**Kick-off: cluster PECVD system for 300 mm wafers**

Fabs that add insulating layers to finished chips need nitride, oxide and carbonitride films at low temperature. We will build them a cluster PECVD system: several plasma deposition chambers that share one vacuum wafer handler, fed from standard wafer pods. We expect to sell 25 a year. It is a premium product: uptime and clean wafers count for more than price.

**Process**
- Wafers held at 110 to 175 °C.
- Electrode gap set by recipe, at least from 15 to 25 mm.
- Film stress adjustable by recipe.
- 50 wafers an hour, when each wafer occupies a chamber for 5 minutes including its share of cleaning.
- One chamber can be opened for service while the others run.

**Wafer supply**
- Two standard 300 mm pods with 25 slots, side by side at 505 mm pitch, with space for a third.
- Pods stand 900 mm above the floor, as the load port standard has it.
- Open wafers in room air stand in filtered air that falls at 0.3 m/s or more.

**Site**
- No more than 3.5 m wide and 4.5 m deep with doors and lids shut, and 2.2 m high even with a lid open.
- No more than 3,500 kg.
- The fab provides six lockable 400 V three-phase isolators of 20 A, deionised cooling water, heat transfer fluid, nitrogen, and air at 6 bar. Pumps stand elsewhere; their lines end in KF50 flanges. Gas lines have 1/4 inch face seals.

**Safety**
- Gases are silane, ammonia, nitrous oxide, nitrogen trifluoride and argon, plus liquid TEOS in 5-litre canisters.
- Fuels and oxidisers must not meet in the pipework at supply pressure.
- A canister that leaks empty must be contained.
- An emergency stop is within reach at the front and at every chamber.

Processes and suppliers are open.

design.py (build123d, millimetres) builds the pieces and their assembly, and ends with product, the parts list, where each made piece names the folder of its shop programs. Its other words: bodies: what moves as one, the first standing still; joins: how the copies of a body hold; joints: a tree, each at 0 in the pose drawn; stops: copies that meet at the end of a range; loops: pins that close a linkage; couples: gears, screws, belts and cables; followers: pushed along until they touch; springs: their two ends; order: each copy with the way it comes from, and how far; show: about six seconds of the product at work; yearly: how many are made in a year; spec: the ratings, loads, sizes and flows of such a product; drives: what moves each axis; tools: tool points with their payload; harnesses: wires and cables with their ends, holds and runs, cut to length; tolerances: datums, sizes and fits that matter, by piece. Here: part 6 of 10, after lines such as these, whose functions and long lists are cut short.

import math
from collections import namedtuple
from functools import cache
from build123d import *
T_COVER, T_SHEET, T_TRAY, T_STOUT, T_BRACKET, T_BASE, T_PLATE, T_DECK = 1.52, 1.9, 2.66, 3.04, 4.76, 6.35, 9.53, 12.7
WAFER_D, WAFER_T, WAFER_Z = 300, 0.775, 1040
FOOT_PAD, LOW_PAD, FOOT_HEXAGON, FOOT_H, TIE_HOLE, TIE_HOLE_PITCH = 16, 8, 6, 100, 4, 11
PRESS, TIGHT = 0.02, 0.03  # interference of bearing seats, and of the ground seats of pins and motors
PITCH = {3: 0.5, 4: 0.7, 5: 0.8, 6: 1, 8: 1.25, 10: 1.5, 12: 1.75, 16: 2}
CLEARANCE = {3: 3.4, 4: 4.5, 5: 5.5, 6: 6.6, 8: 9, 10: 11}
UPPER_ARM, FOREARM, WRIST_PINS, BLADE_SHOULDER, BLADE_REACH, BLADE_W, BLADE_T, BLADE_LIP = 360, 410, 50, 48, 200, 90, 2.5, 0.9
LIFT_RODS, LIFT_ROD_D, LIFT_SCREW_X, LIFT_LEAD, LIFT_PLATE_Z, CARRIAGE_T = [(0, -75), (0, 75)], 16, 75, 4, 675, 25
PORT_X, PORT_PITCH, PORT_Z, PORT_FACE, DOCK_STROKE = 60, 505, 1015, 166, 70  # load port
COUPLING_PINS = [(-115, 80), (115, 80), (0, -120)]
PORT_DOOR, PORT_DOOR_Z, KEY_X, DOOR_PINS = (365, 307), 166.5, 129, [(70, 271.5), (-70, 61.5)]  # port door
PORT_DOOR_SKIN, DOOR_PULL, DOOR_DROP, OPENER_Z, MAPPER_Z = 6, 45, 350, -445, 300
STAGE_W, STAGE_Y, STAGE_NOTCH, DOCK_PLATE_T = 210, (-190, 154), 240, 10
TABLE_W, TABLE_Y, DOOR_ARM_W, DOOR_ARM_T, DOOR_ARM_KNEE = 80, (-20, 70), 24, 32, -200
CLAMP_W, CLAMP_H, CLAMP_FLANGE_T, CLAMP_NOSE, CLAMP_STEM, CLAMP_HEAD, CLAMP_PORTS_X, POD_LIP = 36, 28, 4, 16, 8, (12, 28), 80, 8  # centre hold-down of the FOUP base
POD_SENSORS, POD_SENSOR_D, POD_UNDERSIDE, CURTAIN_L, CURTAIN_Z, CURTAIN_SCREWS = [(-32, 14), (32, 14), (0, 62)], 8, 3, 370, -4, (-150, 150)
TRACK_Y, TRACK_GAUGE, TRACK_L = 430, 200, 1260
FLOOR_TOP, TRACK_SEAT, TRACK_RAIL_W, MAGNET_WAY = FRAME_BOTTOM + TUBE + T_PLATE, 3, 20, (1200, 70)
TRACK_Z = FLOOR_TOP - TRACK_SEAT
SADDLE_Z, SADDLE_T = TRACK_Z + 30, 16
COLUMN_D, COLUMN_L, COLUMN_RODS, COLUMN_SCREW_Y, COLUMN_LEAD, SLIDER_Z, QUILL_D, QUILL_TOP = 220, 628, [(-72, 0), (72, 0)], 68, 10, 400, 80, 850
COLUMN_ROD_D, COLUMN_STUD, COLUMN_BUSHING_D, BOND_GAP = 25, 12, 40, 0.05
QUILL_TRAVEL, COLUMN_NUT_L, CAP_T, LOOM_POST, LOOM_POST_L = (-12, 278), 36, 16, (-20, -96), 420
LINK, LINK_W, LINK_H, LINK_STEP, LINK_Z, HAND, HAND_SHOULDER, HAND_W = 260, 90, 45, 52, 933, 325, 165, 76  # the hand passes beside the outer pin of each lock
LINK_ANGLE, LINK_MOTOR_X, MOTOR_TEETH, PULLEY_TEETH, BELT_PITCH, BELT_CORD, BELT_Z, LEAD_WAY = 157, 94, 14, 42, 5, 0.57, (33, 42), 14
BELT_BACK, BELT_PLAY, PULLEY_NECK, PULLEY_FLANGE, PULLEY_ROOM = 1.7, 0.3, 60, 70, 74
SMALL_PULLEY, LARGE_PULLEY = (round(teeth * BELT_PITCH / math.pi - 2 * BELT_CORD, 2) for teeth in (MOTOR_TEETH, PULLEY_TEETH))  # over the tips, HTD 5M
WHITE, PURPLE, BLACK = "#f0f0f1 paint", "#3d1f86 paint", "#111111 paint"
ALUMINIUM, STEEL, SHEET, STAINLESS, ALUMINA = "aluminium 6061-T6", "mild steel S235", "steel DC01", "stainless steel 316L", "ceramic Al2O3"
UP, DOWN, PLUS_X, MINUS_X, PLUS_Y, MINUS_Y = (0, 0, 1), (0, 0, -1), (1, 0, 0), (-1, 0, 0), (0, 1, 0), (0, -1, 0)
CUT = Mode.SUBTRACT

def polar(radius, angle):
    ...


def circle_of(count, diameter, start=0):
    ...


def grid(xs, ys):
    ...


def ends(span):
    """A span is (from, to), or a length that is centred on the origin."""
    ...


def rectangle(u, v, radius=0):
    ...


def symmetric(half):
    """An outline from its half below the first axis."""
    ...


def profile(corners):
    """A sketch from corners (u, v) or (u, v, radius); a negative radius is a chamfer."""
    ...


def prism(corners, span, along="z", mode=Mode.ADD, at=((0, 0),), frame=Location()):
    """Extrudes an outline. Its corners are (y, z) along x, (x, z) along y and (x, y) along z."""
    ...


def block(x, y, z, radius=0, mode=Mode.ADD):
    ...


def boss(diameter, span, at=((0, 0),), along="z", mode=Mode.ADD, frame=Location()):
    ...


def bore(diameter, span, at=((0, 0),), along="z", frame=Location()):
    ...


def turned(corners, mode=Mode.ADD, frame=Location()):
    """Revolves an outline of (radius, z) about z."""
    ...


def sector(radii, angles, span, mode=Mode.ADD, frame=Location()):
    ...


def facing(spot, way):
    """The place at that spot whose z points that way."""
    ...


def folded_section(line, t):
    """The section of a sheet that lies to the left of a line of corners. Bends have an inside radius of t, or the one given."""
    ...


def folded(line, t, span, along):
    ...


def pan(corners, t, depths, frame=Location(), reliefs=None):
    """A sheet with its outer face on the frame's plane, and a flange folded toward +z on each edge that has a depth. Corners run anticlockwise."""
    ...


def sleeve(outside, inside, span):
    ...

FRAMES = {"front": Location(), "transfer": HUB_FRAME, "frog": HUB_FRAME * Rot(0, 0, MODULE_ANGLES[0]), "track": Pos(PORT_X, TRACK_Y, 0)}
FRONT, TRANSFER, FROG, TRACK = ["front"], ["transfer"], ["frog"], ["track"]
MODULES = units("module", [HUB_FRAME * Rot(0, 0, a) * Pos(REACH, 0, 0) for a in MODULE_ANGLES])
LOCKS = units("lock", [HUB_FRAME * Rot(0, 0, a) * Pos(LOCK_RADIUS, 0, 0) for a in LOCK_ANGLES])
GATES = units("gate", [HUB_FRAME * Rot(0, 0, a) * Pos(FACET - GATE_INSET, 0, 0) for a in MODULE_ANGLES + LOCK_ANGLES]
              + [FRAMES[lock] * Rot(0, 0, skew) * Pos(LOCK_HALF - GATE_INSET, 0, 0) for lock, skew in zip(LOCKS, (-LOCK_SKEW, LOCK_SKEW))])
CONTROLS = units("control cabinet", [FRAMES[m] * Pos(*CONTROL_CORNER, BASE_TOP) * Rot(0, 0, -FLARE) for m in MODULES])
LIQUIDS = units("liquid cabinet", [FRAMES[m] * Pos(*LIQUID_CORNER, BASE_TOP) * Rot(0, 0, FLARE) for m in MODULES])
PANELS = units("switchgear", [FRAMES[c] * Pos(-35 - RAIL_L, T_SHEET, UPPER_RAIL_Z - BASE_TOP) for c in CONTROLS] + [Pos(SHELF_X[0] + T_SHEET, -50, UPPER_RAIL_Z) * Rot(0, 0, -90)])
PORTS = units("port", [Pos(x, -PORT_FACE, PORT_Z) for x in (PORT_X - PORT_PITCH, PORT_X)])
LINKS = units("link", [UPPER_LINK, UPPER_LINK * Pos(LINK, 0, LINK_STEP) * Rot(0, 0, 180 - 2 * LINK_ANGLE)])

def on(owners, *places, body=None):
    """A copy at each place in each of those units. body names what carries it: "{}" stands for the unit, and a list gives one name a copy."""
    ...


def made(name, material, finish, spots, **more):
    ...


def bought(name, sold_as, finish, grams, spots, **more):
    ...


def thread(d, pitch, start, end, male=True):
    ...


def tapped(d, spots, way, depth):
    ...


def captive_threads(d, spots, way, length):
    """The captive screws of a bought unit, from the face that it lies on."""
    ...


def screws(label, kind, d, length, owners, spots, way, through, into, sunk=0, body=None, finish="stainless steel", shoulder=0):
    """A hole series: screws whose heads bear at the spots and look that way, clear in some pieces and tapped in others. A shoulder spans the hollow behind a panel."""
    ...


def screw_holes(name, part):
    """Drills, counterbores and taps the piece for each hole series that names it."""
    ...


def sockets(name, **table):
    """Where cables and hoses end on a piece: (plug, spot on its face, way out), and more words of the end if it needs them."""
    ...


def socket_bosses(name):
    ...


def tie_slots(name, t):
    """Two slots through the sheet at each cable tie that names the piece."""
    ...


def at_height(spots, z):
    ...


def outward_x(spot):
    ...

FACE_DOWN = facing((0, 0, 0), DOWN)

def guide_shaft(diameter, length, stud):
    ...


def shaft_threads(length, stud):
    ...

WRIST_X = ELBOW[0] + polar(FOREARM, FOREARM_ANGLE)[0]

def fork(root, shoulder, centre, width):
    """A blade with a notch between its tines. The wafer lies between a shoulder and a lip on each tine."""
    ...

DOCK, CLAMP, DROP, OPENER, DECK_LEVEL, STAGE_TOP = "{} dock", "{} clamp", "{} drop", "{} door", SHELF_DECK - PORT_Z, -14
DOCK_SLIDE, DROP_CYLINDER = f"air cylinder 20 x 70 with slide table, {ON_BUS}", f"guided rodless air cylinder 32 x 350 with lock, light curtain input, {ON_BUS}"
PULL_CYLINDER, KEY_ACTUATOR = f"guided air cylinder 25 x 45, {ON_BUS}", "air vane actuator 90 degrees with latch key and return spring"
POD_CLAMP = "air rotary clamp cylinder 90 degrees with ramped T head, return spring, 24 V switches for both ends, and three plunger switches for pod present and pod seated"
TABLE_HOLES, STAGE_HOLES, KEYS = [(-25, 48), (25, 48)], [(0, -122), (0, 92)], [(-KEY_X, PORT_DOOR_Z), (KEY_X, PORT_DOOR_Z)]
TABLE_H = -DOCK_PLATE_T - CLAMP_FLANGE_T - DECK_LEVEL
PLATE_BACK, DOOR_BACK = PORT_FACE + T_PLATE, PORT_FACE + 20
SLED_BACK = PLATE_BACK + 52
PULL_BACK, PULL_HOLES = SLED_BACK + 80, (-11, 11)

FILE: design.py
sockets("Key actuator", air=("fitting", (-8, 0, -48), DOWN), onward=("fitting", (8, 0, -48), DOWN))


@bought("Dock slide", DOCK_SLIDE, "aluminium", 1500, on(PORTS, Pos(0, 0, DECK_LEVEL)), threads=tapped(4, at_height(STAGE_HOLES, STAGE_TOP - T_SHEET - DECK_LEVEL), DOWN, 9))
def make_dock_slide():
    top = STAGE_TOP - T_SHEET - DECK_LEVEL
    with BuildPart() as part:
        block(124, (-135, 105), (0, 10))
        prism([(-20, 10), (20, 10), (26, 26), (-26, 26)], (-135, 105), "y")
        for end in ((-135, TABLE_Y[0] - DOCK_STROKE), (TABLE_Y[1], 105)):
            block(70, end, (0, top))
        bore(4, (top - 9, top), STAGE_HOLES)
        socket_bosses("Dock slide")
        screw_holes("Dock slide", part)
    return part.part


@bought("Dock slide table", DOCK_SLIDE, "aluminium", 600, on(PORTS, Pos(0, 0, DECK_LEVEL), body=DOCK), threads=tapped(5, at_height(TABLE_HOLES, TABLE_H), DOWN, 10))
def make_dock_slide_table():
    with BuildPart() as part:
        block(TABLE_W, TABLE_Y, (10, TABLE_H + CLAMP_FLANGE_T - CLAMP_H))
        block(TABLE_W, (CLAMP_W / 2 + 1, TABLE_Y[1]), (10, TABLE_H))
        prism([(-20.05, 10), (20.05, 10), (26.07, 26.05), (-26.07, 26.05)], TABLE_Y, "y", CUT)
        screw_holes("Dock slide table", part)
    return part.part


@made("Stage cover", SHEET, "#7b7e87 paint", on(PORTS, Pos(0, 0, STAGE_TOP)))
def make_stage_cover():
    with BuildPart() as part:
        pan(rectangle(STAGE_W, (-STAGE_Y[1], -STAGE_Y[0])), T_SHEET, [STAGE_TOP - DECK_LEVEL - 0.5] * 4, FACE_DOWN)
        block(TABLE_W + 6, (TABLE_Y[0] - DOCK_STROKE - 4, TABLE_Y[1] + 4), (-T_SHEET, 0), 3, CUT)
        screw_holes("Stage cover", part)
    return part.part


@made("Dock plate", ALUMINIUM, "#7b7e87 paint", on(PORTS, Pos(0, 0, 0), body=DOCK))
def make_dock_plate():
    with BuildPart() as part:
        prism([(-45, -138, 15), (45, -138, 15), (132, 60, 15), (132, 100, 15), (-132, 100, 15), (-132, 60, 15)], (-DOCK_PLATE_T, 0))
        bore(8, (-DOCK_PLATE_T, 0), COUPLING_PINS)
        bore(CLAMP_NOSE, (-DOCK_PLATE_T, 0))
        bore(POD_SENSOR_D + 1, (-DOCK_PLATE_T, 0), POD_SENSORS)
        screw_holes("Dock plate", part)
    return part.part


@made("Coupling pin", "stainless steel 304", "stainless steel", on(PORTS, *[Pos(*s) for s in COUPLING_PINS], body=DOCK))
def make_coupling_pin():  # load port
    with BuildPart() as part:
        turned([(0, -9), (4 + PRESS / 2, -9), (4 + PRESS / 2, 0), (6, 0), (6, 8.5, 6), (1.5, 13, 3), (0, 13)])
    return part.part


UNDER_DOCK_PLATE, CLAMP_PINION = Pos(0, 0, -DOCK_PLATE_T), (-22, -10)


@bought("Pod clamp", POD_CLAMP, "aluminium", 220, on(PORTS, UNDER_DOCK_PLATE, body=DOCK))
def make_pod_clamp():
    with BuildPart() as part:
        block(CLAMP_W, CLAMP_W, (-CLAMP_H, 0), 3)
        block(TABLE_W, (0, TABLE_Y[1] - 1), (-CLAMP_FLANGE_T, 0), 3)
        block((0, CLAMP_PORTS_X + 10), CLAMP_W, (-CLAMP_H, -9), 3)  # its rack piston lies under the stage cover
        boss(CLAMP_NOSE - 0.1, (0, DOCK_PLATE_T - 1))
        boss(POD_SENSOR_D, (0, DOCK_PLATE_T), POD_SENSORS)
        boss(4, (DOCK_PLATE_T, DOCK_PLATE_T + POD_UNDERSIDE), POD_SENSORS)  # only a pod that lies on all three pins presses all three home
        socket_bosses("Pod clamp")
        bore(CLAMP_STEM + 0.06, (CLAMP_PINION[0], DOCK_PLATE_T))
        bore(20.1, (CLAMP_PINION[0] - 0.05, CLAMP_PINION[1] + 0.05))
        screw_holes("Pod clamp", part)
    return part.part


@bought("Pod clamp head", POD_CLAMP, "stainless steel", 50, on(PORTS, UNDER_DOCK_PLATE, body=CLAMP))
def make_pod_clamp_head():
    (width, length), under = CLAMP_HEAD, DOCK_PLATE_T + POD_LIP
    with BuildPart() as part:
        prism([(-width / 2, under, -1.5), (width / 2, under, -1.5), (width / 2, under + 4.5, -1), (-width / 2, under + 4.5, -1)], length, "y")
        boss(length, (under, under + 4.5), mode=Mode.INTERSECT)
        boss(CLAMP_STEM, (CLAMP_PINION[0], under))
        boss(20, CLAMP_PINION)
    return part.part


@bought("Drop cylinder", DROP_CYLINDER, "aluminium", 2200, on(PORTS, Pos(0, PLATE_BACK, OPENER_Z)))
def make_drop_cylinder():
    with BuildPart() as part:
        block(60, (0, 10), (-DOOR_DROP - 84, 84))
        prism([(-22, 10), (22, 10), (30, 38), (-30, 38)], (-DOOR_DROP - 45, 45))
        for cap in ((45, 60), (-DOOR_DROP - 60, -DOOR_DROP - 45)):
            block(70, (0, 46), cap)
        socket_bosses("Drop cylinder")
        screw_holes("Drop cylinder", part)
    return part.part


@bought("Drop cylinder sled", DROP_CYLINDER, "aluminium", 600, on(PORTS, Pos(0, PLATE_BACK, OPENER_Z), body=DROP), threads=tapped(6, [(x, SLED_BACK - PLATE_BACK, 0) for x in (-52, 52)], MINUS_Y, 11))
def make_drop_cylinder_sled():
    with BuildPart() as part:
        block(124, (14, SLED_BACK - PLATE_BACK), 90)
        prism([(-22.05, 10), (22.05, 10), (30.07, 38.05), (-30.07, 38.05)], 90, mode=CUT)
        screw_holes("Drop cylinder sled", part)
    return part.part


@bought("Pull cylinder", PULL_CYLINDER, "aluminium", 700, on(PORTS, Pos(0, SLED_BACK, OPENER_Z), body=DROP))
def make_pull_cylinder():
    with BuildPart() as part:
        block(124, (0, 8), 44)
        block(84, (0, 68), 44)
        bore(12.06, (2, 68), [(-29, 0), (0, 0), (29, 0)], "y")
        bore(25, (6, 14 + DOOR_PULL), along="y")
        socket_bosses("Pull cylinder")
        screw_holes("Pull cylinder", part)
    return part.part


@bought("Pull cylinder rod", PULL_CYLINDER, "steel", 380, on(PORTS, Pos(0, SLED_BACK, OPENER_Z), body=OPENER), threads=tapped(6, [(0, PULL_BACK - SLED_BACK, z) for z in PULL_HOLES], MINUS_Y, 12))
def make_pull_cylinder_rod():
    with BuildPart() as part:
        block(82, (68, PULL_BACK - SLED_BACK), 40)
        boss(12, (6, 68), [(-29, 0), (0, 0), (29, 0)], "y")
        boss(24.9, (6, 14), along="y")
        screw_holes("Pull cylinder rod", part)
    return part.part


DOOR_ARM_CRANK = PULL_BACK - DOOR_BACK
DOOR_ARM_TIES = [Pos(-DOOR_ARM_W / 2, y, z) * Rot(lean, 0, 0) * Pos(0, DOOR_ARM_T / 2)
                 for y, z, lean in ((DOOR_ARM_CRANK, OPENER_Z + 80, 0), (DOOR_ARM_CRANK / 2, DOOR_ARM_KNEE - DOOR_ARM_CRANK / 2, 45), (0, -130, 0), (0, 5, 0))]


@made("Door arm", ALUMINIUM, "aluminium", on(PORTS, Pos(0, DOOR_BACK, 0), body=OPENER))
def make_door_arm():
    with BuildPart() as part:
        prism(folded_section([(0, 82), (0, DOOR_ARM_KNEE, 20), (DOOR_ARM_CRANK, DOOR_ARM_KNEE - DOOR_ARM_CRANK, 20), (DOOR_ARM_CRANK, OPENER_Z - 22)], DOOR_ARM_T), DOOR_ARM_W, "x")
        for place in DOOR_ARM_TIES:
            bore(TIE_HOLE, (0, DOOR_ARM_W), grid(ends(TIE_HOLE_PITCH), [0]), "x", place)
        screw_holes("Door arm", part)
    return part.part


@made("Port door", ALUMINIUM, "aluminium", on(PORTS, Pos(0, PORT_FACE, PORT_DOOR_Z), body=OPENER))
def make_port_door():  # port door
    thick = DOOR_BACK - PORT_FACE
    with BuildPart() as part:
        prism(rectangle(*PORT_DOOR, 9), (0, thick), "y")
        prism(rectangle(190, (-80, 85), 12), (PORT_DOOR_SKIN, thick), "y", CUT)
        bore(16, (0, thick), grid((-KEY_X, KEY_X), [0]), "y")
        bore(8, (4, thick), [(0, MAPPER_Z - PORT_DOOR_Z)], "y")
        bore(6, (0, 12), [(x, z - PORT_DOOR_Z) for x, z in DOOR_PINS], "y")
        screw_holes("Port door", part)
    return part.part


@made("Door pin", "stainless steel 304", "stainless steel", on(PORTS, *[facing((x, PORT_FACE, z), MINUS_Y) for x, z in DOOR_PINS], body=OPENER))
def make_door_pin():
    with BuildPart() as part:
        turned([(0, -9), (3 + PRESS / 2, -9), (3 + PRESS / 2, 0), (4.5, 0), (4.5, 11, 3), (0, 11)])
    return part.part


sockets("Wafer mapper", signal=("M8 4", (0, -12, 14), MINUS_Y))


@bought("Wafer mapper", "reflective laser wafer mapping sensor 24 V 2 W, 80 mm stand-off, M8 stud", "black plastic", 90, on(PORTS, Plane((0, DOOR_BACK, MAPPER_Z), x_dir=MINUS_X, z_dir=PLUS_Y).location, body=OPENER),
        threads=[thread(8, PITCH[8], (0, 0, 0), (0, 0, -10))])
def make_wafer_mapper():  # looks over both doors, and scans the wafers' edges as they drop
    with BuildPart() as part:
        block(60, (-12, 44), (0, 28), 4)
        block(44, (30, 38), (0, 1), 2, CUT)
        boss(8, (-10, 0))
        socket_bosses("Wafer mapper")
    return part.part


sockets("Port curtain", lead=("lead", (120, 4.5, -11), DOWN))


@bought("Port curtain", "flat reflex safety light curtain 370, 24 V 3 W, two outputs, range 330, captive screws M5", "yellow plastic", 160, on(PORTS, Pos(0, PLATE_BACK, CURTAIN_Z)),
        threads=captive_threads(5, [(x, 0, 0) for x in CURTAIN_SCREWS], MINUS_Y, 8))
def make_port_curtain():  # it looks up across the opening: a hand or a wafer that stands out stops the door
    with BuildPart() as part:
        block(CURTAIN_L, (0, 9), 22)
        block(CURTAIN_L - 10, (2, 7), (10, 11), mode=CUT)
        boss(5, (-8, 0), grid(CURTAIN_SCREWS, [0]), "y")
    return part.part


KEY_PLACES = [facing((x, PORT_FACE, z), MINUS_Y) for x, z in KEYS]


@bought("Key actuator", KEY_ACTUATOR, "aluminium", 130, on(PORTS, *KEY_PLACES, body=OPENER), threads=[thread(16, 1.5, (0, 0, -20), (0, 0, -1))])
def make_key_actuator():
    with BuildPart() as part:
        boss(16, (-20, 0))
        boss(36, (-48, -20))
        socket_bosses("Key actuator")
        bore(5.06, (-40, 0))
        bore(20.1, (-40.05, -27.95))
    return part.part


@bought("Latch key", KEY_ACTUATOR, "stainless steel", 20, on(PORTS, *KEY_PLACES, body=["{} left key", "{} right key"]))
def make_latch_key():
    with BuildPart() as part:
        boss(20, (-40, -28))
        boss(5, (-40, 5))
        block(4, 13, (5, 9), 1.5)
    return part.part


# ================================================================ pods and wafers
POD, AMBER, POD_GREY = "wafer pod 300 mm, 25 slots", "#dc9208 plastic", "#77797f plastic"
POD_FLOOR, POD_ROOF, POD_HALF, POD_NOSE, POD_TAPER, POD_DOOR_T, POD_FRAME = 33, 322, 176, 160, 0.1, 15, (140, PORT_FACE - 0.5)
REGISTER_D, REGISTER_SLOT, REGISTER_DEPTH = 9.1, 12, 13  # FOUP door: the pins of 9 go in a hole and in a slot that points at it


def pod_side(y, wall=0):
    return POD_HALF - wall - POD_TAPER * (POD_FRAME[0] - y)


def pod_plan(wall):
    half, nose = POD_HALF - wall, POD_NOSE - wall
    return [(half, POD_FRAME[0]), (-half, POD_FRAME[0]), (-pod_side(-nose, wall), -nose, nose), (pod_side(-nose, wall), -nose, nose)]


@bought("Pod shell", POD, AMBER, 2700, on(PORTS, Pos(0, 0, 0), body=DOCK), material="PC", prop=True)
def make_pod_shell():
    with BuildPart() as part:
        prism(pod_plan(0), (POD_FLOOR, POD_ROOF))
        fillet([edge for edge in part.edges().group_by(Axis.Z)[-1] if edge.center().Y < POD_FRAME[0] - 1], 9)
        prism(rectangle(390, (2, 338), 16), POD_FRAME, "y")
        prism(pod_plan(4), (POD_FLOOR + 4, POD_ROOF - 5), mode=CUT)
        block(2 * POD_HALF - 8, POD_FRAME, (POD_FLOOR + 4, POD_ROOF - 5), mode=CUT)
        prism(rectangle(PORT_DOOR[0] + 1, PORT_DOOR[1] + 1, 9), (PORT_FACE - POD_DOOR_T, PORT_FACE), "y", CUT, [(0, PORT_DOOR_Z)])
        shelves = [profile([(side * x, y) for x, y in ((135, -30), (pod_side(-30, 3), -30), (pod_side(60, 3), 60), (135, 60))]) for side in (-1, 1)]
        extrude([Pos(0, 0, z) * shelf for z in range(44, 294, 10) for shelf in shelves], 2, dir=DOWN)  # wafer slots
    return part.part


@bought("Pod base", POD, POD_GREY, 450, on(PORTS, Pos(0, 0, 0), body=DOCK), material="PC", prop=True)
def make_pod_base():  # FOUP base
    with BuildPart() as part:
        prism([(-50, -145, 20), (50, -145, 20), (145, 50, 20), (145, 115, 20), (-145, 115, 20), (-145, 50, 20)], (POD_UNDERSIDE, POD_FLOOR))
        for x, y in COUPLING_PINS:
            radius = math.hypot(x, y)
            prism([(-14.5, 0), (14.5, 0), (0, 14.5)], (0.75 * radius, radius + 14), "x", CUT, frame=Rot(0, 0, math.degrees(math.atan2(y, x))))
        block(CLAMP_HEAD[0] + 2, CLAMP_HEAD[1] + 3, (0, POD_LIP), 3, CUT)  # slot and pocket for the clamp's head
        bore(CLAMP_HEAD[1] + 8, (POD_LIP, POD_LIP + 8))
    return part.part


@bought("Pod flange", POD, POD_GREY, 220, on(PORTS, Pos(0, 22, POD_ROOF), body=DOCK), material="PC", prop=True)
def make_pod_flange():
    with BuildPart() as part:
        block(168, 168, (0, 7), 50)
        block(112, 112, (7, 32), 14)
        block(142, 142, (32, 39), 14)
    return part.part


@bought("Pod handle", POD, "#6f6b66 plastic", 110, on(PORTS, *[facing((side * pod_side(35), 35, 190), (side, -POD_TAPER, 0)) * Rot(0, 0, side * 35) for side in (-1, 1)], body=DOCK), material="PC", prop=True)
def make_pod_handle():
    with BuildPart() as part:
        turned([(0, 0), (66, 0), (63, 7), (0, 7)])
        prism([(-62, 7), (62, 7), (56, 26, 8), (-56, 26, 8)], 16, "y")
    return part.part


@bought("Pod door", "door of a 300 mm wafer pod", AMBER, 900, on(PORTS, Pos(0, PORT_FACE, PORT_DOOR_Z), body=OPENER), material="PC")
def make_pod_door():
    keys, (hole, slot) = grid((-KEY_X, KEY_X), [0]), [Vector(x, 0, z - PORT_DOOR_Z) for x, z in DOOR_PINS]
    with BuildPart() as part:
        prism(rectangle(*PORT_DOOR, 9), (-POD_DOOR_T, 0), "y")
        prism(rectangle(5.3, 14), (-5, 0), "y", CUT, keys)
        bore(16, (-12, -4.8), keys, "y")
        bore(REGISTER_D, (0, REGISTER_DEPTH), frame=facing(hole, MINUS_Y))
        prism(rectangle(REGISTER_SLOT, REGISTER_D, REGISTER_D / 2), (0, REGISTER_DEPTH), mode=CUT, frame=Plane(slot, x_dir=hole - slot, z_dir=MINUS_Y).location)
    return part.part


@bought("Wafer", "silicon wafer 300 mm", "chrome", 127, on(PORTS[1:], Pos(0, 0, 44), body=DOCK) + on(FROG, Pos(WRIST_X + BLADE_REACH, 0, WAFER_Z), body="wrist"), material="crystal silicon", prop=True)
def make_wafer():
    with BuildPart() as part:
        boss(WAFER_D, (0, WAFER_T))
        prism([(0, WAFER_D / 2 - 1), (2, WAFER_D / 2 + 1), (-2, WAFER_D / 2 + 1)], (0, WAFER_T), mode=CUT)
    return part.part


# ================================================================ track robot: origin on its axis
GUIDE, LINEAR_MOTOR, SADDLE_L = "ball rail guide size 20 x 1260 with wipers and grease nipple", "linear motor 48 V 200 N with scale", 260
COLUMN_UNIT, SHOULDER, LINK_MOTOR = "ball screw 16 x 10 on servo motor 48 V 400 W with brake and encoder", "strain wave servo actuator 48 V 120 W, 24 N m", "flat servo gear motor 48 V 30 W, 1.4 N m"
BUFFERS = [(side * (PORT_PITCH + SADDLE_L / 2 + 10), 56) for side in (-1, 1)]
SADDLE_TOP, BLOCK_HOLES, FORCER_HOLES, JOINT_HOLES, LINK_MOTOR_EARS = SADDLE_Z + SADDLE_T, grid((-50, 50), (-16, 16)), [(-50, 0), (50, 0)], circle_of(3, 40, 60), [(-35, 0), (35, 0)]

COLUMN_TOP, QUILL_L, QUILL_BORE, QUILL_THREAD = SADDLE_TOP + COLUMN_L, QUILL_TOP - SLIDER_Z - CARRIAGE_T, 48, 50
HAND_FRAME = FRAMES[LINKS[1]] * Pos(LINK, 0, LINK_STEP) * Rot(0, 0, 90 + LINK_ANGLE)
JOINT_FRAMES = [FRAMES[LINKS[1]], HAND_FRAME]
FRAMES["hand"] = HAND_FRAME
screws("rail screws", "Cap", 5, 16, TRACK, at_height(grid((-600, -180, 180, 600), ends(TRACK_GAUGE)), TRACK_Z + 10), UP, "Track rail", "Front floor", sunk=8)  # four of the rail's 21 at 60 pitch
screws("magnet way screws", "Cap", 5, 10, TRACK, at_height(grid((-570, -190, 190, 570), [0]), TRACK_Z + 4), UP, "Magnet way", "Front floor", sunk=6)  # four of its screws
screws("saddle screws", "Cap", 5, 16, TRACK, at_height([(x, y + rail) for rail in ends(TRACK_GAUGE) for x, y in BLOCK_HOLES] + FORCER_HOLES, SADDLE_Z + 9), UP, "Saddle", "Track block, Forcer", sunk=7, body="saddle")
screws("column motor screws", "Cap", 6, 20, TRACK, at_height(grid((-39, 39), [COLUMN_SCREW_Y]), SADDLE_TOP + 8), UP, "Column motor", "Saddle", body="saddle")
screws("column cap screws", "Cap", 8, 30, TRACK, at_height(COLUMN_RODS, COLUMN_TOP + CAP_T), UP, "Column cap", "Column rod", body="saddle")
screws("column cover screws", "Button", 4, 8, TRACK, at_height(grid(ends(COLUMN_D), [0]), COLUMN_TOP + CAP_T / 2), outward_x, "Column cover", "Column cap", body="saddle")
screws("quill screws", "Cap", 5, 35, TRACK, at_height(circle_of(3, 65, 30), SLIDER_Z), DOWN, "Column slider", "Quill", body="quill")
screws("link screws", "Cap", 5, 16, LINKS, at_height(JOINT_HOLES, 8), UP, "Link", "Shoulder flange, Joint hub", body="{}")
screws("link motor screws", "Button", 4, 8, LINKS, [(LINK_MOTOR_X + x, y, 11) for x, y in LINK_MOTOR_EARS], UP, "Link motor", "Link", body="{}")
screws("link cover screws", "Button", 4, 8, LINKS, at_height([(-38, 0), (175, -38), (175, 38)], LINK_H), UP, "Link cover", "Link", body="{}")
screws("hand screws", "Button", 5, 12, ["hand"], at_height(JOINT_HOLES, BLADE_T), UP, "Track blade", "Joint hub", body="hand")
FORCER_LEAD, CHAIN_Y, CHAIN_Z, LINK_WAY_OUT = (-22, -15), -160, 275, LINK - 50
SLIDER_TIE_Y, LINK_TIES = -45, (36, 175)
COVER_NOTCH = (40, CHAIN_Z - SADDLE_TOP + 50)  # degrees wide, and high
sockets("Forcer", lead=("lead", (*FORCER_LEAD, 30), UP))
sockets("Column motor", power=("M17 9", (14, -30, 130), MINUS_Y))
sockets("Shoulder actuator", bus=("JST XH 4", (0, -15, -20), DOWN), onward=("JST PH 4", (0, 15, -20), DOWN))
sockets("Link motor", bus=("JST PH 4", (-28, 0, 12), MINUS_X, {"fitted_in_place": True}))


@bought("Track rail", GUIDE, "steel", 2800, on(TRACK, *[Pos(0, y, TRACK_Z) for y in ends(TRACK_GAUGE)]))
def make_track_rail():
    with BuildPart() as part:
        block(TRACK_L, TRACK_RAIL_W, (0, 17.5))
        bore(5, TRACK_L, [(-10, 11), (10, 11)], "x")
        screw_holes("Track rail", part)
    return part.part


@bought("Track block", GUIDE, "steel", 650, on(TRACK, *[Pos(0, y, TRACK_Z) for y in ends(TRACK_GAUGE)], body="saddle"), threads=tapped(5, at_height(BLOCK_HOLES, 30), DOWN, 9))
def make_track_block():
    with BuildPart() as part:
        block(150, 44, (4, 30))
        block(150, 20.1, (0, 17.55), mode=CUT)
        boss(4.92, 150, [(-10, 11), (10, 11)], "x")
        screw_holes("Track block", part)
    return part.part


@bought("Magnet way", LINEAR_MOTOR, "blackened steel", 6000, on(TRACK, Pos(0, 0, TRACK_Z)))
def make_magnet_way():
    with BuildPart() as part:
        block(*MAGNET_WAY, (0, 10))
        screw_holes("Magnet way", part)
    return part.part


@bought("Forcer", LINEAR_MOTOR, "black plastic", 1300, on(TRACK, Pos(0, 0, TRACK_Z), body="saddle"), threads=tapped(5, at_height(FORCER_HOLES, 30), DOWN, 9))
def make_forcer():
    with BuildPart() as part:
        block(170, 70, (10.8, 30))
        screw_holes("Forcer", part)
    return part.part


@bought("Track buffer", "end buffer 20 x 42 with M8 stud", "black plastic", 30, on(TRACK, *[Pos(*s, FLOOR_TOP) for s in BUFFERS]), threads=[thread(8, 1.25, (0, 0, 0), (0, 0, -8))])
def make_track_buffer():
    with BuildPart() as part:
        boss(20, (0, 42))
        boss(8, (-8, 0))
    return part.part


@made("Saddle", ALUMINIUM, "aluminium", on(TRACK, Pos(0, 0, SADDLE_Z), body="saddle"))
def make_saddle():
    with BuildPart() as part:
        block(SADDLE_L, SADDLE_L, (0, SADDLE_T), 12)
        bore(COLUMN_STUD, (0, SADDLE_T), COLUMN_RODS)
        bore(24, (0, SADDLE_T), [FORCER_LEAD])
        bore(6, (0, SADDLE_T), [LOOM_POST])
        screw_holes("Saddle", part)
    return part.part


@bought("Column rod", "hardened guide shaft 25 x 628, ends M12 and tapped M8", "steel", 2420, on(TRACK, *[Pos(*s, SADDLE_TOP) for s in COLUMN_RODS], body="saddle"), threads=shaft_threads(COLUMN_L, COLUMN_STUD))
def make_column_rod():
    with BuildPart() as part:
        guide_shaft(COLUMN_ROD_D, COLUMN_L, COLUMN_STUD)
    return part.part


@bought("Column bushing", "long linear ball bushing LM25LUU, 25 x 40 x 112", "steel", 400, on(TRACK, *[Pos(*s, SLIDER_Z) for s in COLUMN_RODS], body="quill"))
def make_column_bushing():  # bonded in with retaining compound, on a pair of shafts that line them up
    with BuildPart() as part:
        sleeve(COLUMN_BUSHING_D, COLUMN_ROD_D + 0.04, (-60, 52))
    return part.part


@bought("Loom post", "cable tie post 8 x 420 with M6 stud", "aluminium", 60, on(TRACK, Pos(*LOOM_POST, SADDLE_TOP), body="saddle"), threads=[thread(6, 1, (0, 0, 0), (0, 0, -12))])
def make_loom_post():
    with BuildPart() as part:
        boss(8, (0, LOOM_POST_L - 24))
        boss(6, (-12, 0))
        block(15, 3, (LOOM_POST_L - 26, LOOM_POST_L))
        tie_slots("Loom post", 3)
    return part.part


@bought("Column motor", COLUMN_UNIT, "black paint", 1900, on(TRACK, Pos(0, COLUMN_SCREW_Y, SADDLE_TOP), body="saddle"))
def make_column_motor():
    nose = SLIDER_Z + QUILL_TRAVEL[0] - COLUMN_NUT_L - SADDLE_TOP
    with BuildPart() as part:
        block(60, 60, (0, 165), 4)
        block(94, 36, (0, 8), 6)
        boss(50, (165, nose))  # thrust bearing, and the lower stop
        bore(16.06, (120, nose))
        socket_bosses("Column motor")
        screw_holes("Column motor", part)
    return part.part


@bought("Column screw", COLUMN_UNIT, "steel", 720, on(TRACK, Pos(0, COLUMN_SCREW_Y, SADDLE_TOP), body="column screw"))
def make_column_screw():
    with BuildPart() as part:
        boss(16, (120, COLUMN_L - 25))
    return part.part


@bought("Column nut", COLUMN_UNIT, "steel", 170, on(TRACK, Pos(0, COLUMN_SCREW_Y, SLIDER_Z), body="quill"), threads=[thread(26, 1.5, (0, 0, 0), (0, 0, 12))])
def make_column_nut():
    with BuildPart() as part:
        boss(32, (-COLUMN_NUT_L, 0))
        boss(26, (0, 12))
        bore(16.06, (-COLUMN_NUT_L, 12))
    return part.part


@made("Column slider", ALUMINIUM, "aluminium", on(TRACK, Pos(0, 0, SLIDER_Z), body="quill"))
def make_column_slider():
    with BuildPart() as part:
        boss(COLUMN_D - 20, (0, CARRIAGE_T))
        block(COLUMN_D, (-COLUMN_D, -65), (0, CARRIAGE_T), mode=CUT)  # the arm's loom passes here
        bore(44, (0, CARRIAGE_T))
        bore(COLUMN_BUSHING_D + BOND_GAP, (0, CARRIAGE_T), COLUMN_RODS)
        bore(26, (0, CARRIAGE_T), [(0, COLUMN_SCREW_Y)])
        bore(TIE_HOLE, (0, CARRIAGE_T), grid(ends(TIE_HOLE_PITCH), [SLIDER_TIE_Y]))
        screw_holes("Column slider", part)
    return part.part


@made("Quill", ALUMINIUM, "aluminium", on(TRACK, Pos(0, 0, SLIDER_Z + CARRIAGE_T), body="quill"))
def make_quill():
    with BuildPart() as part:
        sleeve(QUILL_D, QUILL_BORE, (0, QUILL_L))
        bore(QUILL_THREAD, (QUILL_L - 26, QUILL_L))
        screw_holes("Quill", part)
    return part.part


@made("Column cap", ALUMINIUM, "aluminium", on(TRACK, Pos(0, 0, COLUMN_TOP), body="saddle"))
def make_column_cap():
    with BuildPart() as part:
        sleeve(COLUMN_D - 2 * T_COVER - 0.4, QUILL_D + 2, (0, CAP_T))
        sleeve(QUILL_D + 14, QUILL_D + 2, (SLIDER_Z + CARRIAGE_T + QUILL_TRAVEL[1] - COLUMN_TOP, 0))  # gap seal, and the upper stop
        screw_holes("Column cap", part)
    return part.part


@made("Column cover", "aluminium 5052-H32", WHITE, on(TRACK, Pos(0, 0, SADDLE_TOP), body="saddle"))
def make_column_cover():
    with BuildPart() as part:
        sleeve(COLUMN_D, COLUMN_D - 2 * T_COVER, (0, COLUMN_L + CAP_T))
        sector((COLUMN_D / 2 - 5, COLUMN_D / 2), (-90 - COVER_NOTCH[0] / 2, -90 + COVER_NOTCH[0] / 2), (0, COVER_NOTCH[1]), CUT)
        screw_holes("Column cover", part)
    return part.part


screws("chain bracket screws", "Cap", 5, 12, TRACK, at_height(grid((84, 112), [-112]), SADDLE_TOP + T_STOUT), UP, "Chain bracket", "Saddle", body="saddle")


@made("Chain bracket", "aluminium 5052-H32", "aluminium", on(TRACK, Pos(0, 0, SADDLE_TOP), body="saddle"))
def make_chain_bracket():
    top = CHAIN_Z - SADDLE_TOP
    with BuildPart() as part:
        folded([(-100, T_STOUT), (-128, T_STOUT, 4.5), (-128, top, 4.5), (CHAIN_Y - 22, top)], T_STOUT, (72, 124), "x")
        tie_slots("Chain bracket", T_STOUT)
        screw_holes("Chain bracket", part)
    return part.part


@bought("Shoulder actuator", SHOULDER, "black paint", 1900, on(TRACK, Pos(0, 0, QUILL_TOP), body="quill"), threads=[thread(QUILL_THREAD, 1.5, (0, 0, 0), (0, 0, -20))])
def make_shoulder_actuator():
    top = LINK_Z - 4 - QUILL_TOP
    with BuildPart() as part:
        turned([(8, -20), (25, -20), (25, 0), (50, 0), (50, top, -2), (30.03, top), (30.03, top - 26), (8, top - 26)])
    return part.part


@bought("Shoulder flange", SHOULDER, "steel", 450, on(LINKS[:1], body="{}"), threads=tapped(5, at_height(JOINT_HOLES, 0), DOWN, 10))
def make_shoulder_flange():
    with BuildPart() as part:
        sleeve(60, 16, (-30, 0))
        screw_holes("Shoulder flange", part)
    return part.part


LINK_PLAN, LINK_LEVELS = rectangle((-LINK_W / 2, LINK + LINK_W / 2), LINK_W, LINK_W / 2), (30, 14, 8)


@made("Link", ALUMINIUM, "aluminium", on(LINKS, body="{}"))
def make_link():
    journal, shoulder, floor = LINK_LEVELS
    with BuildPart() as part:
        prism(LINK_PLAN, (0, LINK_H - T_SHEET))
        block((-31, LINK), 66, (floor, LINK_H), 31, CUT)
        block((LINK - PULLEY_ROOM, LINK + PULLEY_ROOM / 2), PULLEY_ROOM, (floor, LINK_H), PULLEY_ROOM / 2, CUT)
        boss(30, (floor, shoulder), [(LINK, 0)])
        boss(25.01, (floor, journal), [(LINK, 0)])
        bore(LEAD_WAY, (0, LINK_H), [(0, 0), (LINK_WAY_OUT, 0), (LINK, 0)])  # the leads pass along the joints' axes
        bore(TIE_HOLE, (0, floor), grid(LINK_TIES, ends(TIE_HOLE_PITCH)))
        screw_holes("Link", part)
    return part.part


@made("Link cover", "aluminium 5052-H32", WHITE, on(LINKS, Pos(0, 0, LINK_H - T_SHEET), body="{}"))
def make_link_cover():
    with BuildPart() as part:
        prism(LINK_PLAN, (0, T_SHEET))
        bore(PULLEY_NECK + 2, (0, T_SHEET), [(LINK, 0)])
        screw_holes("Link cover", part)
    return part.part


@bought("Link motor", LINK_MOTOR, "black paint", 220, on(LINKS, Pos(LINK_MOTOR_X, 0, 8), body="{}"))
def make_link_motor():
    with BuildPart() as part:
        boss(56, (0, 23))
        block(82, 16, (0, 3), 6)
        bore(8.06, (6, 23))
        prism(rectangle(CLEARANCE[4] + 3, CLEARANCE[4], CLEARANCE[4] / 2), (0, 3), mode=CUT, at=LINK_MOTOR_EARS)  # slots, to tension the belt
    return part.part


@bought("Link motor pulley", LINK_MOTOR, "steel", 25, on(LINKS, Pos(LINK_MOTOR_X, 0, 0), body="{} pulley"))
def make_link_motor_pulley():
    with BuildPart() as part:
        boss(8, (14, BELT_Z[1]))
        boss(SMALL_PULLEY, (BELT_Z[0] - 1, BELT_Z[1] + 0.5))
    return part.part


@bought("Link belt", "toothed belt HTD 5M, 5 mm pitch x 9, 475 long", "black rubber", 17, on(LINKS, Pos(LINK_MOTOR_X, 0, 0), body="{}"), material="rubber PU")
def make_link_belt():
    span = LINK - LINK_MOTOR_X
    wrap = math.degrees(math.acos((SMALL_PULLEY - LARGE_PULLEY) / 2 / span))
    with BuildPart() as part:
        for thick, mode in ((BELT_BACK, Mode.ADD), (0, CUT)):
            small, large = polar(SMALL_PULLEY / 2 + thick, -wrap), polar(LARGE_PULLEY / 2 + thick, -wrap)
            prism(symmetric([small, (span + large[0], large[1])]), BELT_Z, mode=mode)
            boss(SMALL_PULLEY + 2 * thick, BELT_Z, mode=mode)
            boss(LARGE_PULLEY + 2 * thick, BELT_Z, [(span, 0)], mode=mode)
    return part.part


@bought("Joint bearing inner ring", "double-row ball bearing 3005, 25 x 47 x 16", "steel", 40, on(LINKS, Pos(LINK, 0, 14), body="{}"))
def make_joint_bearing_inner_ring():
    with BuildPart() as part:
        sleeve(32, 25, (0, 16))
        sleeve(38, 30, (4, 12))
    return part.part


@bought("Joint bearing outer ring", "double-row ball bearing 3005, 25 x 47 x 16", "steel", 70, on(LINKS, Pos(LINK, 0, 14), body=[LINKS[1], "hand"]))
def make_joint_bearing_outer_ring():
    with BuildPart() as part:
        sleeve(47, 32.06, (0, 16))
        bore(38.06, (3.98, 12.02))
    return part.part


PULLEY_RIM, PULLEY_Z = LARGE_PULLEY / 2, (BELT_Z[0] - BELT_PLAY - LINK_STEP, BELT_Z[1] + BELT_PLAY - LINK_STEP)
PULLEY_GROOVE = symmetric([(PULLEY_RIM - 2.2, -1.6, 1.65), (PULLEY_RIM - 0.4, -1.8, 0.5), (PULLEY_RIM + 0.3, -2.4)])  # HTD 5M: a round root and eased tips


@made("Joint hub", ALUMINIUM, "hard anodised aluminium", [(link, place, body) for link, place, body in zip(LINKS, JOINT_FRAMES, (LINKS[1], "hand"))])
def make_joint_hub():
    span = (14 - LINK_STEP, 0)
    with BuildPart() as part:
        boss(PULLEY_NECK, span)
        boss(PULLEY_FLANGE, (span[0], PULLEY_Z[0]))
        boss(LARGE_PULLEY, PULLEY_Z)
        extrude([place * profile(PULLEY_GROOVE) for place in PolarLocations(0, PULLEY_TEETH)], -PULLEY_Z[0], dir=DOWN, mode=CUT)
        bore(LEAD_WAY, span)
        bore(47 - PRESS, (14 - LINK_STEP, 30 - LINK_STEP))
        bore(42, (14 - LINK_STEP, 32 - LINK_STEP))
        screw_holes("Joint hub", part)
    return part.part


@made("Track blade", ALUMINA, "white ceramic", on(["hand"], Pos(0, 0, BLADE_T), body="hand"))
def make_track_blade():
    with BuildPart() as part:
        fork(-36, HAND_SHOULDER, HAND, HAND_W)
        screw_holes("Track blade", part)
    return part.part
